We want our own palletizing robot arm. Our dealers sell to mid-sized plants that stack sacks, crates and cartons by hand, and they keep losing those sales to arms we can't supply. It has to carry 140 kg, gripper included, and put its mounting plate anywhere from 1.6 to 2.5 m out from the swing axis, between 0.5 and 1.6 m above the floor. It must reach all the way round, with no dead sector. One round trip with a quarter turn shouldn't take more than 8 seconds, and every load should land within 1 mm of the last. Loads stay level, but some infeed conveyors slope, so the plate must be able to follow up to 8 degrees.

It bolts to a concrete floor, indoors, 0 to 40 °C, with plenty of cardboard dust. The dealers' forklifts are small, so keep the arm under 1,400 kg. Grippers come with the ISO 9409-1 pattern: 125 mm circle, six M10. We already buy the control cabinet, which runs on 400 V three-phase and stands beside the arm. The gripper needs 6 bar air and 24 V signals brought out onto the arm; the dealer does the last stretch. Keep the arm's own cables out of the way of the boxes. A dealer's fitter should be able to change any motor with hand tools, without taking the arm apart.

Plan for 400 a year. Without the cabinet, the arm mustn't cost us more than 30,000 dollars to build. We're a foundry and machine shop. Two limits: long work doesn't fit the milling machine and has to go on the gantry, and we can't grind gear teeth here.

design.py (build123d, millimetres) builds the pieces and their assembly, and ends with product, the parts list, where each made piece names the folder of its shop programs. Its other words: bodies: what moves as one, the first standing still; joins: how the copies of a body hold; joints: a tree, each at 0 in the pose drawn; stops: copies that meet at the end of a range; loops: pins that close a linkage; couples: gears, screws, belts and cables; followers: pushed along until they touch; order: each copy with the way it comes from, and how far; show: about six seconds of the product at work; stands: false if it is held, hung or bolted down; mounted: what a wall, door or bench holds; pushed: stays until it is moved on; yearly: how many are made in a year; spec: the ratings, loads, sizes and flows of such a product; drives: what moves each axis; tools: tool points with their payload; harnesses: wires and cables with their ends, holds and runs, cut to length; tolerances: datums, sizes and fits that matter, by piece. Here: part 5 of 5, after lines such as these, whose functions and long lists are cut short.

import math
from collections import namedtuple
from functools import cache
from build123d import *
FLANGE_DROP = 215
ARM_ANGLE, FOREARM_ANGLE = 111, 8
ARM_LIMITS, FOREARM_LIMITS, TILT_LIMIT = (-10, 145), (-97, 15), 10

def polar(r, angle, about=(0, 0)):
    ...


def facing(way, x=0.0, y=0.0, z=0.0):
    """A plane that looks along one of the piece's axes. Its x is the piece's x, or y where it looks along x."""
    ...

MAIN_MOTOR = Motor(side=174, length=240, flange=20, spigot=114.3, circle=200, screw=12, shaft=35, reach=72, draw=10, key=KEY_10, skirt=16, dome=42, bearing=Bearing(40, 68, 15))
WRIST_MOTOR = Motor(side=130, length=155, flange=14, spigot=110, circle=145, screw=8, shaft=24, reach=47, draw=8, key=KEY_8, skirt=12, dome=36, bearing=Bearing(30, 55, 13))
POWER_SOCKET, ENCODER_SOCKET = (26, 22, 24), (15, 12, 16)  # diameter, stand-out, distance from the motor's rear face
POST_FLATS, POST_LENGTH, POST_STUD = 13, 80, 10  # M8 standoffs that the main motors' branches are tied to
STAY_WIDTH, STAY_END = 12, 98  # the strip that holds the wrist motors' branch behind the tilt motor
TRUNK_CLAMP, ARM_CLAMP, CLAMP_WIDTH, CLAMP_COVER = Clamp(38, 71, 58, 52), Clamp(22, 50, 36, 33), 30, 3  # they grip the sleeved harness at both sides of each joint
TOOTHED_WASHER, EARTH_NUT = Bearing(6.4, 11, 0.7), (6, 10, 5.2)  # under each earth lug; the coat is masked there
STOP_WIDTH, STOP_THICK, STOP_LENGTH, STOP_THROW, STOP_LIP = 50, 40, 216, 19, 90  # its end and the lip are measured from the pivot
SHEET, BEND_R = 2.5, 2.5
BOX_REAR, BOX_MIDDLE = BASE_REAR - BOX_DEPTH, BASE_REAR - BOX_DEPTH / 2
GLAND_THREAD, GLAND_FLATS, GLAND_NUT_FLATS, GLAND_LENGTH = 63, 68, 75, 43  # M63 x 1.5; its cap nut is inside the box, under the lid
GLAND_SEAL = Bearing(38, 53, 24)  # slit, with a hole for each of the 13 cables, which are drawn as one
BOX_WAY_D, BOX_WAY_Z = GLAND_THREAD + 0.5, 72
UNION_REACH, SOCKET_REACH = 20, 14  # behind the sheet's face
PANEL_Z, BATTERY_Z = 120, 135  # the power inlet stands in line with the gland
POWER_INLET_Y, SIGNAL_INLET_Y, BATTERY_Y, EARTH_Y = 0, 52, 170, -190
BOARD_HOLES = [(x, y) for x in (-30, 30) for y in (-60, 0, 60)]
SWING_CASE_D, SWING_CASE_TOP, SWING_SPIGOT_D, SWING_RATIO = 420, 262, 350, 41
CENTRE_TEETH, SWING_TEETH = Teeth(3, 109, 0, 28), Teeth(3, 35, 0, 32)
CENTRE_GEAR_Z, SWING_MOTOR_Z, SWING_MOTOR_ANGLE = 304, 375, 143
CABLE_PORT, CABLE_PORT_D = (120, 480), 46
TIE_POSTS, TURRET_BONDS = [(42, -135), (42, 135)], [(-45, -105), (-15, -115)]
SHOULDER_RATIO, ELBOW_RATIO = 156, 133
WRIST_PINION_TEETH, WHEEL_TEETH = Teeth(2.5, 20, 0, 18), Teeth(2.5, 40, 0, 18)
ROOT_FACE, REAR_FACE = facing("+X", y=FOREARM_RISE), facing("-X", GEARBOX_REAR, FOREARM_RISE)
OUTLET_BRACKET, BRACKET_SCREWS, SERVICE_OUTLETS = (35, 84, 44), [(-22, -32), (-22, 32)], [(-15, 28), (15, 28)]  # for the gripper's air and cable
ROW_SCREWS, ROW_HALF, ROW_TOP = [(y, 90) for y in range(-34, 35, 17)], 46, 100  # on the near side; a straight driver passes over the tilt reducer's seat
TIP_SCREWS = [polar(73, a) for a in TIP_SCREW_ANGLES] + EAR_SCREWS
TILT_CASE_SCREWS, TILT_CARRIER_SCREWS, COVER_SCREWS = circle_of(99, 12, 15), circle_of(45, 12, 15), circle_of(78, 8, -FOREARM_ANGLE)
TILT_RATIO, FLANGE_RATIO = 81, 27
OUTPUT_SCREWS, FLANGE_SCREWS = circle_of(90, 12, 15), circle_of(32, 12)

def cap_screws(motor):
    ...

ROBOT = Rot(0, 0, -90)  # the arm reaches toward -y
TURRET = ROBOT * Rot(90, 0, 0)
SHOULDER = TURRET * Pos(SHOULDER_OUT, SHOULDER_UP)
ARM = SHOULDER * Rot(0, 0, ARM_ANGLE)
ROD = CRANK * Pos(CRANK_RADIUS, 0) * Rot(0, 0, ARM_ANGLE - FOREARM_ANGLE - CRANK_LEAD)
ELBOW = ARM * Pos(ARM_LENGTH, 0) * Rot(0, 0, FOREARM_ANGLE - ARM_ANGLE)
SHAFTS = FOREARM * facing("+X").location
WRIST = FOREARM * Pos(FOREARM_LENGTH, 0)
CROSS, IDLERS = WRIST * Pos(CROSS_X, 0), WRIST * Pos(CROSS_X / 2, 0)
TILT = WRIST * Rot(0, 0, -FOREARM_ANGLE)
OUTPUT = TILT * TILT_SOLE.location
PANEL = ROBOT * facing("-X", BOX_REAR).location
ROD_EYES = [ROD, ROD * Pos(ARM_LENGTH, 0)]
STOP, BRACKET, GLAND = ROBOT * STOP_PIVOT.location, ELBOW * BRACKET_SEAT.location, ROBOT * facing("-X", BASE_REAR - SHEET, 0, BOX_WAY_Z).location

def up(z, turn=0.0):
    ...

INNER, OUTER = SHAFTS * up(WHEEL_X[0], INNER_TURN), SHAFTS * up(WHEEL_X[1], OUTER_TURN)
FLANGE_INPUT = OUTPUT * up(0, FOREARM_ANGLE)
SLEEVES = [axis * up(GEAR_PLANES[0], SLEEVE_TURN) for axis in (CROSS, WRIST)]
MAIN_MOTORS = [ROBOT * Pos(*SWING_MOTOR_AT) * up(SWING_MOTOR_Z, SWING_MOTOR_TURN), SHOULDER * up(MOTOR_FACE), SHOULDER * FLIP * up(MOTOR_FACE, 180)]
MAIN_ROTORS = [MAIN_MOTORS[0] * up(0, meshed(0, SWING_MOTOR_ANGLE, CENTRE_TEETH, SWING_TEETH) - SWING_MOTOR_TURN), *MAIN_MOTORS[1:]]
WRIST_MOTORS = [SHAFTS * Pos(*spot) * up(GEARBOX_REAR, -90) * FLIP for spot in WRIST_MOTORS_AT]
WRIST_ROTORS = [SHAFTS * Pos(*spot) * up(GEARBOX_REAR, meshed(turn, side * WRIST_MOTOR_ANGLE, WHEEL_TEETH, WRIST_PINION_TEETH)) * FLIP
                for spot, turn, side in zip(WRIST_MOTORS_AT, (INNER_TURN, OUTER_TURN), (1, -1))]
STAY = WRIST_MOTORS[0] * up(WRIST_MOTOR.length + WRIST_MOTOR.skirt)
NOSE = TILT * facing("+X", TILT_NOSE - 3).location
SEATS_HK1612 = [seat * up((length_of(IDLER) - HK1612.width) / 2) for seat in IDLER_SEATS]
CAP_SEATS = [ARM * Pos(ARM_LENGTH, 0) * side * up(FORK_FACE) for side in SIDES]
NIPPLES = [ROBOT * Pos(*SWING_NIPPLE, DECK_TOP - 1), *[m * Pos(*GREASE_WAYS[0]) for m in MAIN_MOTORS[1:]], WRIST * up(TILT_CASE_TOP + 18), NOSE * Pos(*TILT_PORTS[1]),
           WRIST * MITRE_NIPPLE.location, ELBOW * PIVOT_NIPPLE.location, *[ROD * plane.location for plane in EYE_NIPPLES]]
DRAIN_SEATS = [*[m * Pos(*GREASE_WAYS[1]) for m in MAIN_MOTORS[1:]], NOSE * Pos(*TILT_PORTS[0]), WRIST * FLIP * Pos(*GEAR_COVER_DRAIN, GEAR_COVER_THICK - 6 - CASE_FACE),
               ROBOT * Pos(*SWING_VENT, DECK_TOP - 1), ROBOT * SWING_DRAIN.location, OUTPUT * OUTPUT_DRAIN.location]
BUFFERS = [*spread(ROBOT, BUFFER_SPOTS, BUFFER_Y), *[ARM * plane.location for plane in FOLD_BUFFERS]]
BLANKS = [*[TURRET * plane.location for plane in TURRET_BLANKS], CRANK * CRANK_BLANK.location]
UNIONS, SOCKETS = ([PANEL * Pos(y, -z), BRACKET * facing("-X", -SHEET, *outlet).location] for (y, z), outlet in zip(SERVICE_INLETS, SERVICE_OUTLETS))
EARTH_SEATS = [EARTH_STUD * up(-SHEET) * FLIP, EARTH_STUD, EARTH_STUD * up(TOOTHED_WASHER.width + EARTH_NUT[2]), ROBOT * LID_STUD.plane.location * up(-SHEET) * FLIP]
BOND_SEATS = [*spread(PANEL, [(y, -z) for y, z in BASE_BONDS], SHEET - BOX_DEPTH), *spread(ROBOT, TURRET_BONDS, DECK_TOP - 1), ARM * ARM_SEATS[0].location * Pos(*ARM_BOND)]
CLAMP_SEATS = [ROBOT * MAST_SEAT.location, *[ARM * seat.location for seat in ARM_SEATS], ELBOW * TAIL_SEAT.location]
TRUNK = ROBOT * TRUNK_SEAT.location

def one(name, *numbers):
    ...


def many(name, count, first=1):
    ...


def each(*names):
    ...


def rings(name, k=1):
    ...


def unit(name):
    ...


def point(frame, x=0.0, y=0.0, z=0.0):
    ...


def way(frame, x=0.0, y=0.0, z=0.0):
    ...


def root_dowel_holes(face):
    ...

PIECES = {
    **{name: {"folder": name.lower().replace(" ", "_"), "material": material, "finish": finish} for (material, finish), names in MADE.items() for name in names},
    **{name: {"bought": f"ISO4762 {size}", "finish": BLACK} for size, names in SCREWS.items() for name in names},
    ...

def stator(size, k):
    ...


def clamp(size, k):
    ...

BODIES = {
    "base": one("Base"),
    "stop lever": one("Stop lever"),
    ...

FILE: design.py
PRESSED = {  # a piece, and what is pressed into or onto it; cable tube, stop dog, cross plate and the 6002s' outer rings are shrunk in, and the sheet's nuts clinched
    "Base-1": each("Cable tube", "Stop pin"),
    "Connector box-1": many("Signal inlet nut", 4) + many("Panel nut", 8) + many("Board standoff", len(BOARD_HOLES)),
    "Box wall-1": many("Lid nut", 6),
    "Box lid-1": many("Guard nut", 2) + one("Lid stud"),
    "Cable tube-1": one("Tube liner"),
    "Cable bridge-1": many("Bridge nut", 4),
    "Turret-1": each("Stop dog", "Swing seal") + many("Port grommet", 2) + many("Drive dowel", 8),
    "Centre gear-1": one("Bearing 6824 inner"),
    "Crank-1": one("Crank pin"),
    "Rod-1": many("Rod bearing outer", 4) + many("Rod seal", 4),
    "Elbow housing-1": many("Elbow bearing outer", 2) + many("Elbow seal", 2) + one("Forearm dowel", 1, 2),
    "Forearm-1": one("Forearm dowel", 3, 4),
    "Rear carrier-1": one("Shaft seal"),
    "Front carrier-1": one("Bearing 6007 outer", 2) + one("Shaft seal", 2),
    "Inner shaft-1": each("Inner wheel", "Small mitre gear"),
    "Outer shaft-1": each("Outer wheel", "Shaft mitre gear") + many("Needle bearing 18 outer", 2) + many("Bearing 6007 inner", 3) + many("Steady O-ring", 4),
    "Wrist housing-1": each("Cross plate", "Idler pin") + one("Bearing 6002 outer", 3),
    "Gear cover-1": many("Bearing 6002 outer", 2),
    "Cross plate-1": one("Bearing 6005 outer"),
    "Trunnion-1": one("Bearing 6005 outer", 2, 3),
    "Cross shaft-1": one("Transfer gear") + one("Small mitre gear", 2) + one("Bearing 6002 inner", 1, 3),
    "Cross sleeve-1": each("Cross mitre gear", "Needle bearing 15 outer", "Bearing 6005 inner"),
    "Tilt shaft-1": one("Tilt reducer input") + one("Transfer gear", 2) + one("Bearing 6002 inner", 2),
    "Tilt sleeve-1": one("Sleeve mitre gear") + one("Needle bearing 15 outer", 2) + one("Bearing 6005 inner", 2, 3),
    "Tilt body-1": each("Bearing 6812 outer", "Tilt seal"),
    "Quill-1": one("Bearing 6005 outer", 4, 5),
    "Flange shaft-1": one("Flange reducer input") + one("Small mitre gear", 3) + one("Bearing 6005 inner", 4, 5),
    **{f"Idler-{k}": one("Needle bearing 16 outer", k) for k in (1, 2)},
}


def hinge(name, on, moves, frame, limits=None, **more):
    return {"name": name, "type": "hinge", "on": on, "moves": moves, "at": point(frame), "axis": way(frame, z=1), **({"range": list(limits)} if limits else {}), **more}


def gears(follows, drive, ratio, between, **more):
    return {"follows": follows, "drive": drive, "ratio": ratio, "between": between, **more}


# Shoulder, elbow and tilt count positive where they lift the tool. "elbow" turns the crank, and so sets the forearm's angle to the horizon.
JOINTS = [
    hinge("swing", "base", "turret", ROBOT * up(220), (-180, 180)),
    hinge("shoulder", "turret", "lower arm", SHOULDER, [a - ARM_ANGLE for a in ARM_LIMITS], after={"elbow": -38}),
    hinge("elbow", "turret", "crank", SHOULDER, [a - FOREARM_ANGLE for a in FOREARM_LIMITS], after={"shoulder": -65}),
    hinge("elbow pivot", "lower arm", "forearm", ELBOW),
    hinge("rod pivot", "crank", "rod", ROD),
    hinge("tilt", "forearm", "tilt body", WRIST, (FOREARM_ANGLE - FOREARM_LIMITS[1] - TILT_LIMIT, FOREARM_ANGLE - FOREARM_LIMITS[0] + TILT_LIMIT)),
    hinge("flange", "tilt body", "flange", OUTPUT, (-360, 360)),
    hinge("centre gear", "turret", "centre gear", ROBOT * up(CENTRE_GEAR_Z)),
    *[hinge(name, "turret", name, frame) for name, frame in zip(("swing rotor", "shoulder rotor", "elbow rotor"), MAIN_MOTORS)],
    *[hinge(name, "forearm", name, frame) for name, frame in (
        ("tilt rotor", WRIST_MOTORS[0]), ("flange rotor", WRIST_MOTORS[1]), ("inner shaft", INNER), ("outer shaft", OUTER), ("cross shaft", CROSS), ("cross sleeve", SLEEVES[0]),
        ("flange idler", SEATS_HK1612[0]), ("tilt idler", SEATS_HK1612[1]), ("tilt shaft", WRIST), ("tilt sleeve", SLEEVES[1]))],
    hinge("flange input", "tilt body", "flange input", OUTPUT),
    hinge("stop lever", "base", "stop lever", STOP, (-2 * STOP_THROW, 0)),
]
SPUR_RATIO = WHEEL_TEETH.count / WRIST_PINION_TEETH.count

# The tilt rolls the flange's mitre gear round its mate, one degree a degree, and the flange motor makes up for it; each couple has one driver
COUPLES = [
    gears("centre gear", "swing", -SWING_RATIO, each("Swing reducer input", "Swing reducer carrier"), unit=True),
    gears("swing rotor", "centre gear", -CENTRE_TEETH.count / SWING_TEETH.count, each("Swing pinion", "Centre gear")),
    gears("shoulder rotor", "shoulder", -SHOULDER_RATIO, each("Shoulder reducer input", "Shoulder reducer case"), unit=True),
    gears("elbow rotor", "elbow", ELBOW_RATIO, each("Elbow reducer input", "Elbow reducer case"), unit=True),
    gears("tilt shaft", "tilt", TILT_RATIO, each("Tilt reducer input", "Tilt reducer carrier"), unit=True),
    gears("tilt idler", "tilt shaft", -1, ["Idler-2", "Transfer gear-2"]),
    gears("cross shaft", "tilt idler", -1, ["Transfer gear-1", "Idler-2"]),
    gears("inner shaft", "cross shaft", 1, many("Small mitre gear", 2)),
    gears("tilt rotor", "inner shaft", SPUR_RATIO, each("Wrist pinion", "Inner wheel")),
    gears("flange input", "flange", FLANGE_RATIO, each("Flange reducer input", "Flange reducer carrier"), unit=True),
    gears("tilt sleeve", "flange input", 1, ["Sleeve mitre gear-1", "Small mitre gear-3"], planet=True),
    gears("flange idler", "tilt sleeve", -1, each("Idler", "Tilt sleeve")),
    gears("cross sleeve", "flange idler", -1, each("Cross sleeve", "Idler")),
    gears("outer shaft", "cross sleeve", -1, each("Shaft mitre gear", "Cross mitre gear")),
    gears("flange rotor", "outer shaft", SPUR_RATIO, ["Wrist pinion-2", "Outer wheel-1"]),
]


# ---------------------------------------------------------------- order of assembly
def put(copies, frame=None, travel=0, along="z"):
    """Copies that come in along an axis of the frame; with a negative travel, from its far side."""
    step = {"put": [copies] if isinstance(copies, str) else copies}
    return {**step, "from": way(frame, **{along: math.copysign(1, travel)}), "travel": abs(travel)} if travel else step


def put_beside(copies, frame, travel, x=0, y=0):
    """Screws that come in from the side, and then along the frame's z."""
    return {"put": copies, "path": [[travel * v for v in way(frame, z=1)], [150 * v for v in way(frame, x, y)]]}


def put_key(copy, frame, travel):
    """A key that comes in along its shaft, and drops into its seat."""
    return {"put": [copy], "path": [[6 * v for v in way(frame, x=1)], [travel * v for v in way(frame, z=1)]]}


def group(name, first, *steps):
    return {"group": name, "steps": [put(first), *steps]}


def motor_group(size, k, frame, *on_shaft):
    return group(f"{size} motor {k}", stator(size, k) + one(f"{size} motor rotor", k),
                 *[put(copy, frame, 60) for copy in one(f"{size} encoder cap", k) + one("Cable stay") * ((size, k) == ("Wrist", 1))],
                 put(many(f"{size} cap screw", 4, 4 * k - 3), frame, 60), put(one(f"{size} O-ring", k), frame, -90), put(one(f"{size} motor key", k), frame, 120, "x"),
                 *[put(copy, frame, -120) for copy in on_shaft], put(one(f"{size} draw screw", k), frame, -150))


def clamp_steps(parts, seat, draw, side):
    """A clamp is closed round the harness once that is laid; its parts come in from the side."""
    body, cover, *screws = parts
    return [{"put": copies, "path": [list(Vector(point(seat, *move)) - seat.position) for move in ((0, 0, lift), side)]} for copies, lift in (([body], 5), ([cover], 5), (screws, draw))]


def eye_steps(k):
    near, far = ([put(copies, ROD, travel) for copies in (rings("Rod bearing", n), one("Rod seal", n))] for n, travel in ((2 * k - 1, 60), (2 * k, -60)))
    return [*near, put(one("Rod spacer", k), ROD, -60), *far]


def pin_steps(k):
    return [put(one("Pin cap", k), ROD, 60), put(one("Pin screw", k), ROD, 70)]


WRIST_ORDER = [
    group("flange shaft", "Flange shaft-1", put(rings("Bearing 6005", 4), OUTPUT, -130), put("Key 6-5", FLANGE_INPUT, 40, "x"), put("Flange reducer input-1", OUTPUT, 40), put("Quill-1", OUTPUT, -130),
          put(rings("Bearing 6005", 5), OUTPUT, -50), put("Mitre shim-2", OUTPUT, -40), put("Key 6-4", FLANGE_INPUT, 50, "x"), put("Small mitre gear-3", OUTPUT, -40)),
    group("flange reducer", unit("Flange")[:2], put("Drain screw-7", DRAIN_SEATS[6], 30), put("Tool flange-1", OUTPUT, 30), put(many("Flange screw", len(FLANGE_SCREWS)), OUTPUT, 50)),
    group("tilt body", "Tilt body-1", put("@flange shaft", OUTPUT, 130), put(many("Quill screw", 4), OUTPUT, 50), put(rings("Bearing 6812"), WRIST, -90), put("Tilt seal-1", WRIST, -80), put("@flange reducer", OUTPUT, 140),
          put(many("Output screw", 12), OUTPUT, 100), put(["Grease nipple-5", "Drain screw-3"], NOSE, 40)),
    group("cross shaft", "Cross shaft-1", put("Key 6-3", CROSS, 30, "x"), put("Small mitre gear-2", CROSS, -170)),
    group("cross plate", "Cross plate-1", put(rings("Bearing 6005"), CROSS, 30)),
    group("cross gears", "Cross sleeve-1", put(rings("Needle bearing 15"), CROSS, -30), put("@cross plate", CROSS, 60), put("Mitre shim-1", CROSS, 40), put("Key 4-1", SLEEVES[0], 60, "x"),
          put("Cross mitre gear-1", CROSS, 50), put("@cross shaft", CROSS, 110), put("Key 5-1", CROSS, 60, "x"), put("Transfer gear-1", CROSS, -40),
          put(rings("Bearing 6002"), CROSS, -30), put(rings("Bearing 6002", 3), CROSS, 30)),
    # A tube in the trunnion's empty seat backs the first bearing's inner ring while the sleeve goes in. The second is pressed on by both rings, with gear and flange on a stepped anvil
    group("trunnion", "Trunnion-1", put(rings("Bearing 6005", 2), WRIST, -30), put("Tilt sleeve-1", WRIST, -70), put(rings("Bearing 6005", 3), WRIST, 50),
          put(rings("Needle bearing 15", 2), WRIST, -30), put_key("Key 4-2", SLEEVES[1], 40), put("Sleeve mitre gear-1", WRIST, 40)),
    group("tilt shaft", "Tilt shaft-1", put("Key 5-3", WRIST, 30, "x")),
    group("tilt reducer", unit("Tilt"), put("@tilt shaft", WRIST, -50)),
    group("idler 1", "Idler-1", put(rings("Needle bearing 16"), WRIST, 30)),
    group("idler 2", "Idler-2", put(rings("Needle bearing 16", 2), WRIST, 30)),
    group("wrist housing", "Wrist housing-1", put("Idler pin-1", WRIST, -70), put("@cross gears", WRIST, -170), put("Grease nipple-6", NIPPLES[5], 70)),
]
WRIST_STEPS = [
    put("@wrist housing", SHAFTS, 100), put(many("Wrist screw", len(TIP_SCREWS)) + many("Wrist row screw", len(ROW_SCREWS)), SHAFTS, 340),
    put("@tilt body", TILT, -260, "y"), put("@trunnion", WRIST, -110), put(many("Keeper washer", 2), WRIST, -60), put(many("Keeper screw", 2) + many("Trunnion screw", 4), WRIST, -60), put("@tilt reducer", WRIST, 240),
    put(many("Tilt case screw", 12), WRIST, 70), put(many("Tilt carrier screw", len(TILT_CARRIER_SCREWS)), WRIST, 90),
    # While the wrist cover is off, an anvil on the reducer's input gear backs the tilt shaft. The gear cover goes warm over its two bearings
    put_key("Key 5-2", WRIST, -40),
    put("@idler 1", WRIST, -60), put("Transfer gear-2", WRIST, -40), put("@idler 2", WRIST, -60), put(rings("Bearing 6002", 2), WRIST, -30), put("Gear cover-1", WRIST, -40),
    put(many("Gear cover screw", 7) + ["Drain screw-4"], WRIST, -40), put("Wrist cover-1", WRIST, 30), put(many("Wrist cover screw", 8) + one("Grease nipple", 4), WRIST, 40),
]
FOREARM_ORDER = [
    *WRIST_ORDER,
    *[motor_group("Wrist", k, WRIST_ROTORS[k - 1], f"Wrist pinion-{k}", f"Wrist pinion washer-{k}") for k in (1, 2)],
    *[group(f"steady {k}", f"Steady-{k}", put(f"Steady O-ring-{2 * k - 1}", SHAFTS, -20), put(f"Steady O-ring-{2 * k}", SHAFTS, 20)) for k in (1, 2)],
    group("front carrier", "Front carrier-1", put(rings("Bearing 6007", 2), SHAFTS, -50), put("Bore circlip-1", SHAFTS, -30), put("Front O-ring-1", SHAFTS, 30)),
    group("rear carrier", "Rear carrier-1", put("Shaft seal-1", SHAFTS, -30), put("Rear O-ring-1", SHAFTS, 30)),
    group("shafts", "Outer shaft-1", put("@steady 1", SHAFTS, -650), put("@steady 2", SHAFTS, 650), put(many("Steady screw", 2), OUTER, 30, "x"),
          put(rings("Needle bearing 18"), SHAFTS, -60), put(rings("Needle bearing 18", 2), SHAFTS, 60),
          put("Inner shaft-1", SHAFTS, 1800), put("Inner circlip-1", SHAFTS, -30), put("Inner circlip-2", SHAFTS, 30),
          put("Shaft circlip-4", SHAFTS, 80), put("@front carrier", SHAFTS, 80), put("Shaft seal-2", SHAFTS, -1700),
          put_key("Key 6-2", OUTER, 60), put("Shaft mitre gear-1", SHAFTS, 60), put("Thrust washer-1", SHAFTS, 40), put_key("Key 6-7", INNER, 60), put("Small mitre gear-1", SHAFTS, 40)),
    group("forearm", "Forearm-1", put(one("Forearm dowel", 3, 4), SHAFTS, 30), put("@shafts", SHAFTS, 1750),
          *[put(copies, SHAFTS, -180) for copies in ("Shaft circlip-3", rings("Bearing 6007", 3), "Shaft circlip-2", rings("Bearing 6007"), "@rear carrier", "Shaft circlip-1")],
          put("Key 6-1", OUTER, 150, "x"), put("Outer wheel-1", SHAFTS, -80), put("Thrust washer-2", SHAFTS, -40), put("Key 6-6", INNER, 150, "x"), put("Inner wheel-1", SHAFTS, -40), *WRIST_STEPS),
    *[group(f"stub {k}", f"Pivot stub-{k}", *[put(copies, cap, 40) for copies in (f"Elbow shim-{k}", f"Elbow cap-{k}", many("Stub screw", 3, 3 * k - 2))]) for k, cap in enumerate(CAP_SEATS, 1)],
    group("elbow housing", "Elbow housing-1", put(one("Forearm dowel", 1, 2), SHAFTS, 100), put("Grease nipple-7", NIPPLES[6], 30),
          put("Filler screw-2", ELBOW, -200, "y"), put("Outlet bracket-1", BRACKET, 30), put(many("Bracket screw", 2), BRACKET, 70),
          put(["Air union-2", "Tool socket-2"], UNIONS[1], 260), put(one("Bulkhead nut", 2, 4), UNIONS[1], -200),
          *[put(copies, ELBOW, travel) for k, travel in ((1, 130), (2, -130)) for copies in (rings("Elbow bearing", k), one("Elbow seal", k))]),
]
# Machined faces that shut a grease room get flange sealant as they go together, and the rooms are filled last
ORDER = [
    group("turret", "Turret-1", put("Stop dog-1", ROBOT, -60), *[put(f"Blanking screw-{k}", BLANKS[k - 1], 200) for k in (1, 2)]),
    group("bridge", "Cable bridge-1", put(many("Bridge nut", 2), TRUNK, -120), put(many("Bridge nut", 2, 3), CLAMP_SEATS[0], -120)),
    # The centre gear's bearing covers its screws, and is pressed on after them, with the reducer's loose input gear standing on the press's table
    group("centre gear", "Swing reducer input-1", put("Centre gear-1", ROBOT, 100), put(many("Centre gear screw", 6), ROBOT, 100), put(rings("Bearing 6824"), ROBOT, 60)),
    put("Base-1"), put("Cable tube-1", ROBOT, 100), put(many("Transport screw", 2), ROBOT, 100), put("Stop lever-1", STOP * up(0, STOP_THROW), 260, "y"), put("Stop pin-1", STOP, 90),
    put(unit("Swing")[:2], ROBOT, 250), put(many("Swing carrier screw", 12), ROBOT, 250), put("Drain screw-6", DRAIN_SEATS[5], 30),
    put("@centre gear", ROBOT, 160),
    put("@turret", ROBOT, 170), put(many("Turret screw", 17) + one("Turret screw", 20, 21), ROBOT, 720), put_beside(one("Turret screw", 18, 19), ROBOT, 240, x=-1),
    put("Swing seal-1", ROBOT, 620), put("Tube liner-1", ROBOT, 850),
    put(many("Buffer", 2) + many("Rear buffer", 2) + ["Grease nipple-1", "Drain screw-5"] + many("Tie post", 2) + one("Bond washer", 4, 5), ROBOT, 40),
    put("@bridge", ROBOT, 200), put(many("Bridge screw", 2) + one("Tie post", 3, 4) + one("Bond screw", 4, 5), ROBOT, 40),
    put("Port grommet-1", TURRET, 60), put("Port grommet-2", TURRET, -80),
    motor_group("Main", 1, MAIN_ROTORS[0], "Swing pinion-1", "Swing pinion washer-1"), put("@Main motor 1", ROBOT, 700), put(many("Swing motor screw", 4), ROBOT, 60),
    group("crank", "Crank-1", put("Crank pin-1", ROD, -210), put(many("Pin head screw", 6), ROD, -70), put("Blanking screw-3", ROD, 170), put(unit("Elbow")[:2], SHOULDER, -90), put(many("Hub screw", 16, 17), SHOULDER, -120)),
    {"put": ["@crank"], "path": [[65 * v for v in way(SHOULDER, z=1)], [0, 0, 500]]},
    put("Far plate-1", SHOULDER, -100), put(many("Far plate screw", 12) + many("Carrier screw", 12, 13), SHOULDER, -120), put(many("Drive dowel", 4, 5), SHOULDER, -120),
    group("rod", "Rod-1", *eye_steps(1), *eye_steps(2), put(one("Grease nipple", 8, 9), ROD, 110, "y")),
    {"put": ["@rod"], "path": [[90 * v for v in way(ROD, z=1)], [0, 0, 500]]}, *pin_steps(1),
    group("lower arm", "Lower arm-1", *[put(f"Buffer-{k}", BUFFERS[k - 1], 200) for k in (3, 4)], put("Bond washer-6", ARM, 30), put("Bond screw-6", ARM, 30)),
    put("@lower arm", ARM, 500, "x"), put(unit("Shoulder")[:2], SHOULDER, 230), put(many("Hub screw", 16), SHOULDER, 200),
    put("Shoulder ring-1", SHOULDER, 110), put(many("Ring screw", 14) + many("Carrier screw", 12), SHOULDER, 120), put(many("Drive dowel", 4), SHOULDER, 120),
    *[step for k, joint in ((2, "Shoulder"), (3, "Elbow")) for frame in [MAIN_MOTORS[k - 1]] for step in (
        put(one("Motor plate", k - 1), frame, 80), put(one("Grease nipple", k) + one("Drain screw", k - 1), frame, 60),
        motor_group("Main", k, frame, f"{joint} reducer input-1"), put(f"@Main motor {k}", frame, 230), put(many("Shoulder motor screw", 4, 4 * k - 7), frame, 340))],
    *FOREARM_ORDER,
    put("@elbow housing", ARM, 300, "x"), put("@stub 1", ELBOW, 140), put("@stub 2", ELBOW, -140),
    put(many("Elbow cap screw", 6), ELBOW, 40), put(many("Elbow cap screw", 6, 7), ELBOW, -40), put("Rod pin-1", ROD, -140), put(many("Pin head screw", 6, 7), ROD, -40), *pin_steps(2),
    put("@forearm", SHAFTS, 300), put_beside(many("Forearm screw", 5), SHAFTS, 130, y=1), put_beside(many("Forearm screw", 5, 6), SHAFTS, 130, y=-1),
    put("@Wrist motor 1", SHAFTS, -230), put("@Wrist motor 2", SHAFTS, -260), put(many("Wrist motor screw", 8), SHAFTS, -220), put("Filler screw-1", ELBOW, 80, "y"),
    group("lid", "Box lid-1", put(many("Guard nut", 2), ROBOT, -20), put("Lid stud-1", ROBOT, 30), put("Lid gasket-1", ROBOT, -200), put("Earth washer-4", ROBOT, -200), put("Earth nut-3", ROBOT, -200)),
    group("connector box", "Connector box-1", put("Box wall-1", ROBOT, 160, "x"), put(many("Signal inlet nut", 4) + many("Panel nut", 8), PANEL, -20), put(many("Lid nut", 3), ROBOT, 20, "y"), put(many("Lid nut", 3, 4), ROBOT, -20, "y"),
          put(many("Board standoff", len(BOARD_HOLES)), ROBOT, -30), put("Encoder board-1", ROBOT, 200), put(many("Board screw", len(BOARD_HOLES)), ROBOT, 30),
          put("Earth washer-1", PANEL, -30), put("Earth screw-1", PANEL, -40), *[put(copy, PANEL, 30) for copy in ("Earth washer-2", "Earth nut-1", "Earth washer-3", "Earth nut-2")],
          put("Trunk gland-1", GLAND, 30), put("Gland nut-1", GLAND, -30),
          put(each("Air union", "Tool socket"), PANEL, 40), put(one("Bulkhead nut", 1, 3), PANEL, -30)),
    put("@connector box", PANEL, 60), put(many("Box screw", 4), PANEL, 180), put(many("Hole plug", 4), PANEL, 30), *[put_beside(many(name, 3), PANEL, 30, y=-1.1) for name in ("Bond washer", "Bond screw")],
    put(each("Power inlet", "Signal inlet", "Battery case"), PANEL, 90), put(many("Panel screw", 8) + many("Signal inlet screw", 4), PANEL, 40),
    *clamp_steps(clamp("Trunk", 1), TRUNK, 72, (120, -80, 60)),
    *[step for k, side in enumerate(((100,), (-270,), (180, 95), (100,)), 1) for step in clamp_steps(clamp("Arm", k), CLAMP_SEATS[k - 1], 52, side)],
    put("@lid", ROBOT, 200), put(many("Lid screw", 3), ROBOT, -30, "y"), put(many("Lid screw", 3, 4), ROBOT, 30, "y"), put("Guard-1", ROBOT, 30), put(many("Guard screw", 2), ROBOT, 30),
]

# ---------------------------------------------------------------- wiring
# The cell's fence, whose gate is in the stop circuit, keeps people from the arm and its linkage
# Drives, contactors, stop button and supplies stand in the controller's cabinet; the stop cuts the drives and lets the brakes fall in.
#   400 V, three phases from each drive: power inlet to the motor's M23 socket; at stall 18 A to each main motor (14 A hold the load at full reach), 5 A to each wrist motor
#   24 V from the five brake outputs: a screened pair in the same cables and sockets; 1.3 A and 0.9 A
#   5 V, 0.75 A, and a serial pair to each drive's encoder input: signal inlet, board J7, board J1 to J5, the encoder's M12 socket
#   6 V from the battery case: board J6, fuse and diode, then in the encoder cables to the turn counters
#   screens: from the encoders through the board, where they are bonded to the box, to the signal inlet; those of the motor and tool cables end all round in their connectors' shells
#   earth: from the inlet to each motor, to the box's stud and to the base; from the base to the lid and the turret, and on to the lower arm
#   gripper: 24 V, 2 A and six signals from M12 to M12, and air at 6 bar from union to union, from the panel to the bracket on the elbow
# All cables are jacketed and of torsion grade, for 450 degrees each way in half a metre. From gland to trunk clamp they lie loose in a wide sleeve, so that each twists by itself
MOTOR_NAMES = ["swing", "shoulder", "elbow", "tilt", "flange"]
MOTOR_PLACES = [("Main", k, MAIN_MOTOR, frame) for k, frame in enumerate(MAIN_MOTORS, 1)] + [("Wrist", k, WRIST_MOTOR, frame) for k, frame in enumerate(WRIST_MOTORS, 1)]
MOTOR_WIRES = {"Main": (4, 18, 1.3, 13), "Wrist": (1, 5, 0.9, 8.5)}  # mm2 and amps of a phase, amps of the brake, the cable's diameter
SIGNAL_NETS = ["+5V", "0V", *[f"SD{k}{side}" for k in range(1, 6) for side in "+-"], "SCREEN"]
SIGNAL_COLOURS = ["red", "black", *[colour for pair in ("green", "yellow", "grey", "blue", "violet") for colour in (pair, "white")], "clear"]
BRANCH_OFF = 9.5  # from a post or stay to the middle of the branch tied to it


def encoder_nets(k):
    return ["+5V", "0V", f"SD{k}+", f"SD{k}-", "VBAT", "0V", "SCREEN"]


def end(copy, by, frame, at, out, **more):
    return {"on": copy, "by": by, "at": point(frame, *at), "out": way(frame, *out), **more}


def hold(frame, at, along, tie=None):
    return {**({"tie": tie} if tie else {}), "at": point(frame, *at), "along": way(frame, *along)}


def post_tie(k, z, side, heading, fall):
    return hold(ROBOT, (*polar(POST_FLATS / 2 + BRANCH_OFF, heading + 90 * side, TIE_POSTS[k - 3]), z), (*polar(1, heading), -fall), f"Tie post-{k}")


def clamped(copy, seat, size):
    return {"by": copy, **hold(seat, (0, 0, size.height / 2), (1,))}


def lug(copy, seat, out):
    return end(copy, "ring M6", seat, (0, 0, TOOTHED_WASHER.width), out, row=way(seat, z=1))


def run(start, length, stop, frame=None, *leads, cover=None):
    via = [start, length, *[point(frame, *lead) for lead in leads], stop]
    return {"via": via, "cover": cover} if cover else via


EARTH_WIRES = [("inlet.31", "earth.1"), ("inlet.32", "base 1.1"), ("base 2.1", "turret 1.1"), ("base 3.1", "lid.1"), ("turret 2.1", "lower arm.1")]
WIRES, CABLES = [["PE", *ends, "4 mm2 flex green-yellow"] for ends in EARTH_WIRES], []
ENDS = {"earth": lug("Earth screw-1", EARTH_SEATS[0], (1,)), "lid": lug("Earth nut-3", EARTH_SEATS[3], (0, -1)), "lower arm": lug("Bond screw-6", BOND_SEATS[5], (1,)),
        **{f"base {k}": lug(f"Bond screw-{k}", BOND_SEATS[k - 1], (-1,)) for k in (1, 2, 3)}, **{f"turret {k}": lug(f"Bond screw-{k + 3}", BOND_SEATS[k + 2], (0, -1)) for k in (1, 2)}}
for n, (name, (size, k, motor, frame)) in enumerate(zip(MOTOR_NAMES, MOTOR_PLACES), 1):
    section, amps, brake, across = MOTOR_WIRES[size]
    angled = {"exit": way(frame, z=-1) if size == "Main" else way(frame, x=3 - 2 * k, z=1), "keyed": "coded insert"}
    ENDS[f"{name} power"] = end(f"{size} motor stator-{k}", "M23 6", frame, (0, -motor.side / 2 - POWER_SOCKET[1], motor.length - POWER_SOCKET[2]), (0, -1), **angled)
    ENDS[f"{name} encoder"] = end(f"{size} motor encoder-{k}", "M12 8", frame, (0, -motor.side / 2 - ENCODER_SOCKET[1], motor.length + ENCODER_SOCKET[2]), (0, -1),
                                  **(angled if size == "Wrist" else {}))
    ENDS[f"J{n}"] = {"board": "Encoder board-1", "ref": f"J{n}", "keyed": "stepped lengths and numbered sleeves"}
    leads = [(f"U{n}", "brown", amps), (f"V{n}", "black", amps), ("PE", "green-yellow", 0), (f"BK+{n}", "red 0.5 mm2", brake), (f"BK-{n}", "blue 0.5 mm2", brake), (f"W{n}", "grey", amps)]
    CABLES.append({"kind": f"4x{section} + 2x0.5 screened torsion robot cable, 600 V", "d": across, "from": "inlet", "to": f"{name} power",
                   "cores": [[net, str(6 * n - 6 + pin), str(pin), colour, current] for pin, (net, colour, current) in enumerate(leads, 1)]})
    cores = zip(encoder_nets(n), ("red", "black", "green", "white", "brown", "blue", "clear"), (0.15, 0.15, 0.02, 0.02, 0.001, 0.001, 0))
    CABLES.append({"kind": "6x0.2 screened twisted-pair torsion robot cable", "d": 5.8, "from": f"J{n}", "to": f"{name} encoder",
                   "cores": [[net, str(pin), str(pin), colour, current] for pin, (net, colour, current) in enumerate(cores, 1)]})
for k, (name, sheet) in enumerate((("inlet", "Connector box-1"), ("outlet", "Outlet bracket-1")), 1):
    ENDS[f"air {name}"] = end(f"Air union-{k}", "fitting", UNIONS[k - 1], (0, 0, -UNION_REACH), (0, 0, -1))
    ENDS[f"tool {name}"] = end(sheet, "M12 8", SOCKETS[k - 1], (0, 0, -SOCKET_REACH), (0, 0, -1), drawn=f"Tool socket-{k}", fitted_in_place=True)
TOOL_CORES = zip(["TOOL+24V", "TOOL0V", *[f"IO{k}" for k in range(1, 7)]], ("brown", "blue", "white", "green", "yellow", "grey", "pink", "red"))
CABLES += [{"kind": "PU hose 8x5", "d": 8, "from": "air inlet", "to": "air outlet"},
           {"kind": "8x0.25 screened torsion robot cable", "d": 6.8, "from": "tool inlet", "to": "tool outlet",
            "cores": [[net, str(pin), str(pin), colour, 2 if pin < 3 else 0.2] for pin, (net, colour) in enumerate(TOOL_CORES, 1)]}]

HARNESSES = [
    {"name": "Arm", "after": "Power inlet-1", "wires": WIRES, "cables": CABLES,
     "ends": {**ENDS,
              "inlet": end("Connector box-1", "heavy-duty 32", ROBOT, (BOX_REAR + 12, POWER_INLET_Y, BOX_WAY_Z), (1,), drawn="Power inlet-1", row=way(ROBOT, y=1), amps=40, mm2=6, fitted_in_place=True)},
     "holds": {"mains": hold(ROBOT, (BOX_REAR + 62, POWER_INLET_Y, BOX_WAY_Z), (1,)),
               "earths": hold(ROBOT, (-400, -110, 95), (0, 1)),
               "board": hold(ROBOT, (-415, 72, 85), (-0.1, -1, 0)),
               "box": {"by": "Trunk gland-1", **hold(GLAND, (0, 0, GLAND_LENGTH - GLAND_SEAL.width / 2), (0, 0, -1))},
               "bridge": clamped("Trunk clamp-1", TRUNK, TRUNK_CLAMP),
               "fan": hold(TRUNK, (25, 0, TRUNK_CLAMP.height / 2), (1,)),
               "shoulder tie": post_tie(3, 505, -1, -62, 0.25),
               "elbow tie": post_tie(4, 505, 1, 62, 0.25),
               "swing": hold(ROBOT, (-16, 115, 492), (-0.25, 1, -0.2)),
               "shoulder": hold(ROBOT, (135, -320, 478), (0.4, -1, 0)),
               "elbow": hold(ROBOT, (135, 320, 478), (0.4, 1, 0)),
               **{name: clamped(f"Arm clamp-{k}", CLAMP_SEATS[k - 1], ARM_CLAMP) for k, name in enumerate(("mast", "arm 1", "arm 2", "tail"), 1)},
               "arm earth": hold(CLAMP_SEATS[1], (40, 0, ARM_CLAMP.height / 2), (1,)),
               "motors": hold(STAY, (cap_screws(WRIST_MOTOR)[0][0], STAY_END - 7, SHEET + BRANCH_OFF), (0, -1), "Cable stay-1"),
               "wrist": hold(STAY, (52, 0, 22), (0.2, -1, 0.1)),
               "gripper": hold(BRACKET, (90, -12, SERVICE_OUTLETS[0][1]), (-1, 0.5))},
     "runs": [run("inlet", 50, "mains"), run("mains", 49.5, "box"), run("earths", 120, "mains"),
              *[run(name, length, "earths") for name, length in (("earth", 110), ("base 1", 95), ("base 2", 85), ("base 3", 95), ("lid", 190))],
              *[run(f"J{n}", length, "board") for n, length in enumerate((80, 105, 125, 150, 180), 1)], run("board", 100, "box", cover="ties"),
              run("air inlet", 120, "box"), run("tool inlet", 115, "box"),
              run("box", 715, "bridge", ROBOT, (-140, 0, 45), (-25, 0, 85), (5, 0, 200), (0, 0, 360), cover="sleeve"),
              run("bridge", 25, "fan", cover="sleeve"), run("fan", 185, "turret 1"), run("fan", 195, "turret 2"),
              run("fan", 135, "swing", cover="sleeve"), run("swing", 200, "swing power"), run("swing", 250, "swing encoder"),
              *[leg for name, side in (("shoulder", 1), ("elbow", -1)) for leg in (
                  run("fan", 171, f"{name} tie", cover="sleeve"),
                  run(f"{name} tie", 220, name, TURRET, (*CABLE_PORT, side * 255), cover="sleeve"),
                  run(name, 230, f"{name} power"),
                  run(name, 280, f"{name} encoder", TURRET, (225, 525, side * 470)))],
              run("fan", 135, "mast", cover="grey sleeve"),
              run("mast", 426, "arm 1", cover="grey sleeve"),
              run("arm 1", 40, "arm earth", cover="grey sleeve"), run("arm earth", 60, "lower arm"), run("arm earth", 685, "arm 2", cover="grey sleeve"),
              run("arm 2", 480, "tail", ARM, (1003, -47, -63), (1061, -51, -24), (1098, -21, 27), (1117, 36, 63), cover="grey sleeve"),
              run("tail", 370, "motors", ELBOW, (-170, -10, 95), (-290, 28, 55), cover="sleeve"), run("motors", 94, "wrist", cover="sleeve"),
              run("wrist", 165, "tilt power"), run("wrist", 170, "flange power"),
              run("wrist", 135, "tilt encoder"), run("wrist", 145, "flange encoder"),
              run("tail", 505, "gripper", ELBOW, (-150, -10, 90), (-205, 55, 50), (-235, 62, -70), (-270, 85, -150), cover="grey sleeve"), run("gripper", 77, "air outlet"), run("gripper", 87, "tool outlet")]},
    {"name": "Signal", "after": "Signal inlet-1", "holds": {}, "runs": [run("inlet", 150, "J7")],
     "ends": {"inlet": end("Connector box-1", "M23 17", ROBOT, (BOX_REAR + 10, SIGNAL_INLET_Y, PANEL_Z), (1,), drawn="Signal inlet-1", fitted_in_place=True),
              "J7": {"board": "Encoder board-1", "ref": "J7"}},
     "cables": [{"kind": "12x0.2 screened twisted-pair cable", "d": 7, "from": "inlet", "to": "J7",
                 "cores": [[net, str(pin), str(pin), colour, 0.75 if pin < 3 else 0.02] for pin, (net, colour) in enumerate(zip(SIGNAL_NETS, SIGNAL_COLOURS), 1)]}]},
    {"name": "Battery", "after": "Battery case-1", "holds": {}, "runs": [run("case", 170, "J6", cover="twisted")],
     "ends": {"case": end("Battery case-1", "lead", ROBOT, (BOX_REAR + 68, BATTERY_Y + 28, BATTERY_Z - 10), (1,), row=way(ROBOT, y=1), pitch=3),
              "J6": {"board": "Encoder board-1", "ref": "J6"}},
     "wires": [["BAT", "case.1", "J6.1", "AWG24 red", 0.005], ["0V", "case.2", "J6.2", "AWG24 black", 0.005]]},
]

product = {
    "name": "Five-axis palletizing robot, 140 kg",
    "yearly": 400,
    "pieces": PIECES,
    "bodies": BODIES,
    "joins": [[copy, host, "press"] for host, copies in PRESSED.items() for copy in copies] + [[plug, "Connector box-1", "snap"] for plug in many("Hole plug", 4)]
    + [["Box wall-1", "Connector box-1", "weld"], ["Lid gasket-1", "Box lid-1", "glue"]],
    "joints": JOINTS,
    "loops": [{"between": ["rod", "forearm"], "at": point(ROD_EYES[1]), "axis": way(ROD, z=1)}],
    "couples": COUPLES,
    "followers": [{"joint": "stop lever", "between": each("Stop lever", "Stop dog"), "pushed": True}],
    "stops": [{"joint": "stop lever", "at": at, "between": each("Stop lever", "Base")} for at in (-2 * STOP_THROW, 0)],
    # rated is what a drive holds, or gives on average, without end; speed is its most. Both together are peak duty, for the second that a lift takes
    "drives": [  # no more than the reducer's rating, nor than motor torque x ratio x 0.8
        {"joint": "swing", "by": ["Main motor stator-1", "Main motor rotor-1"], "rated": 3100, "peak": 7800, "speed": 140, "brake": True},
        {"joint": "shoulder", "by": ["Main motor stator-2", "Main motor rotor-2"], "rated": 4900, "peak": 12000, "speed": 115, "brake": True},
        {"joint": "elbow", "by": ["Main motor stator-3", "Main motor rotor-3"], "rated": 4250, "peak": 11000, "speed": 135, "brake": True},
        {"joint": "tilt", "by": ["Wrist motor stator-1", "Wrist motor rotor-1"], "rated": 950, "peak": 2400, "speed": 135, "brake": True},
        {"joint": "flange", "by": ["Wrist motor stator-2", "Wrist motor rotor-2"], "rated": 320, "peak": 950, "speed": 420, "brake": True, "with": "tilt"},
    ],
    "tools": [{"on": "Tool flange-1", "at": point(TILT, y=-FLANGE_DROP), "payload_kg": 140}],
    "tolerances": {"Elbow housing": root_dowel_holes(ROOT_FACE), "Forearm": root_dowel_holes(facing("-X"))},
    "order": ORDER,
    "harnesses": HARNESSES,
    "show": [
        {"move": {"swing": -40, "shoulder": -50, "elbow": -55, "tilt": 55}, "seconds": 1.4},
        {"move": {"shoulder": -22, "elbow": -22, "tilt": 22}, "seconds": 0.9},
        {"move": {"swing": 75, "flange": 180}, "seconds": 1.4},
        {"move": {"shoulder": -68, "elbow": -60, "tilt": 60}, "seconds": 1.1},
        {"move": {"shoulder": -22, "elbow": -15, "tilt": 15}, "seconds": 0.9},
        {"move": {"swing": 0, "shoulder": 0, "elbow": 0, "tilt": 0, "flange": 0}, "seconds": 1.3},
    ],
    "stands": False,
    "mounted": ["Base-1"],
    "spec": {"grams": 1200000, "volts": 400, "mates": [["Tool flange-1", "PCD 125"]], "loads": [{"on": "Tool flange-1", "newtons": 1400, "way": [0, 0, -1], "at": point(TILT, y=-FLANGE_DROP)}],
             "flows": [{"of": "air", "bar": 6, "in": point(UNIONS[0], z=10), "out": point(UNIONS[1], z=10), "bore": 5}]},
}
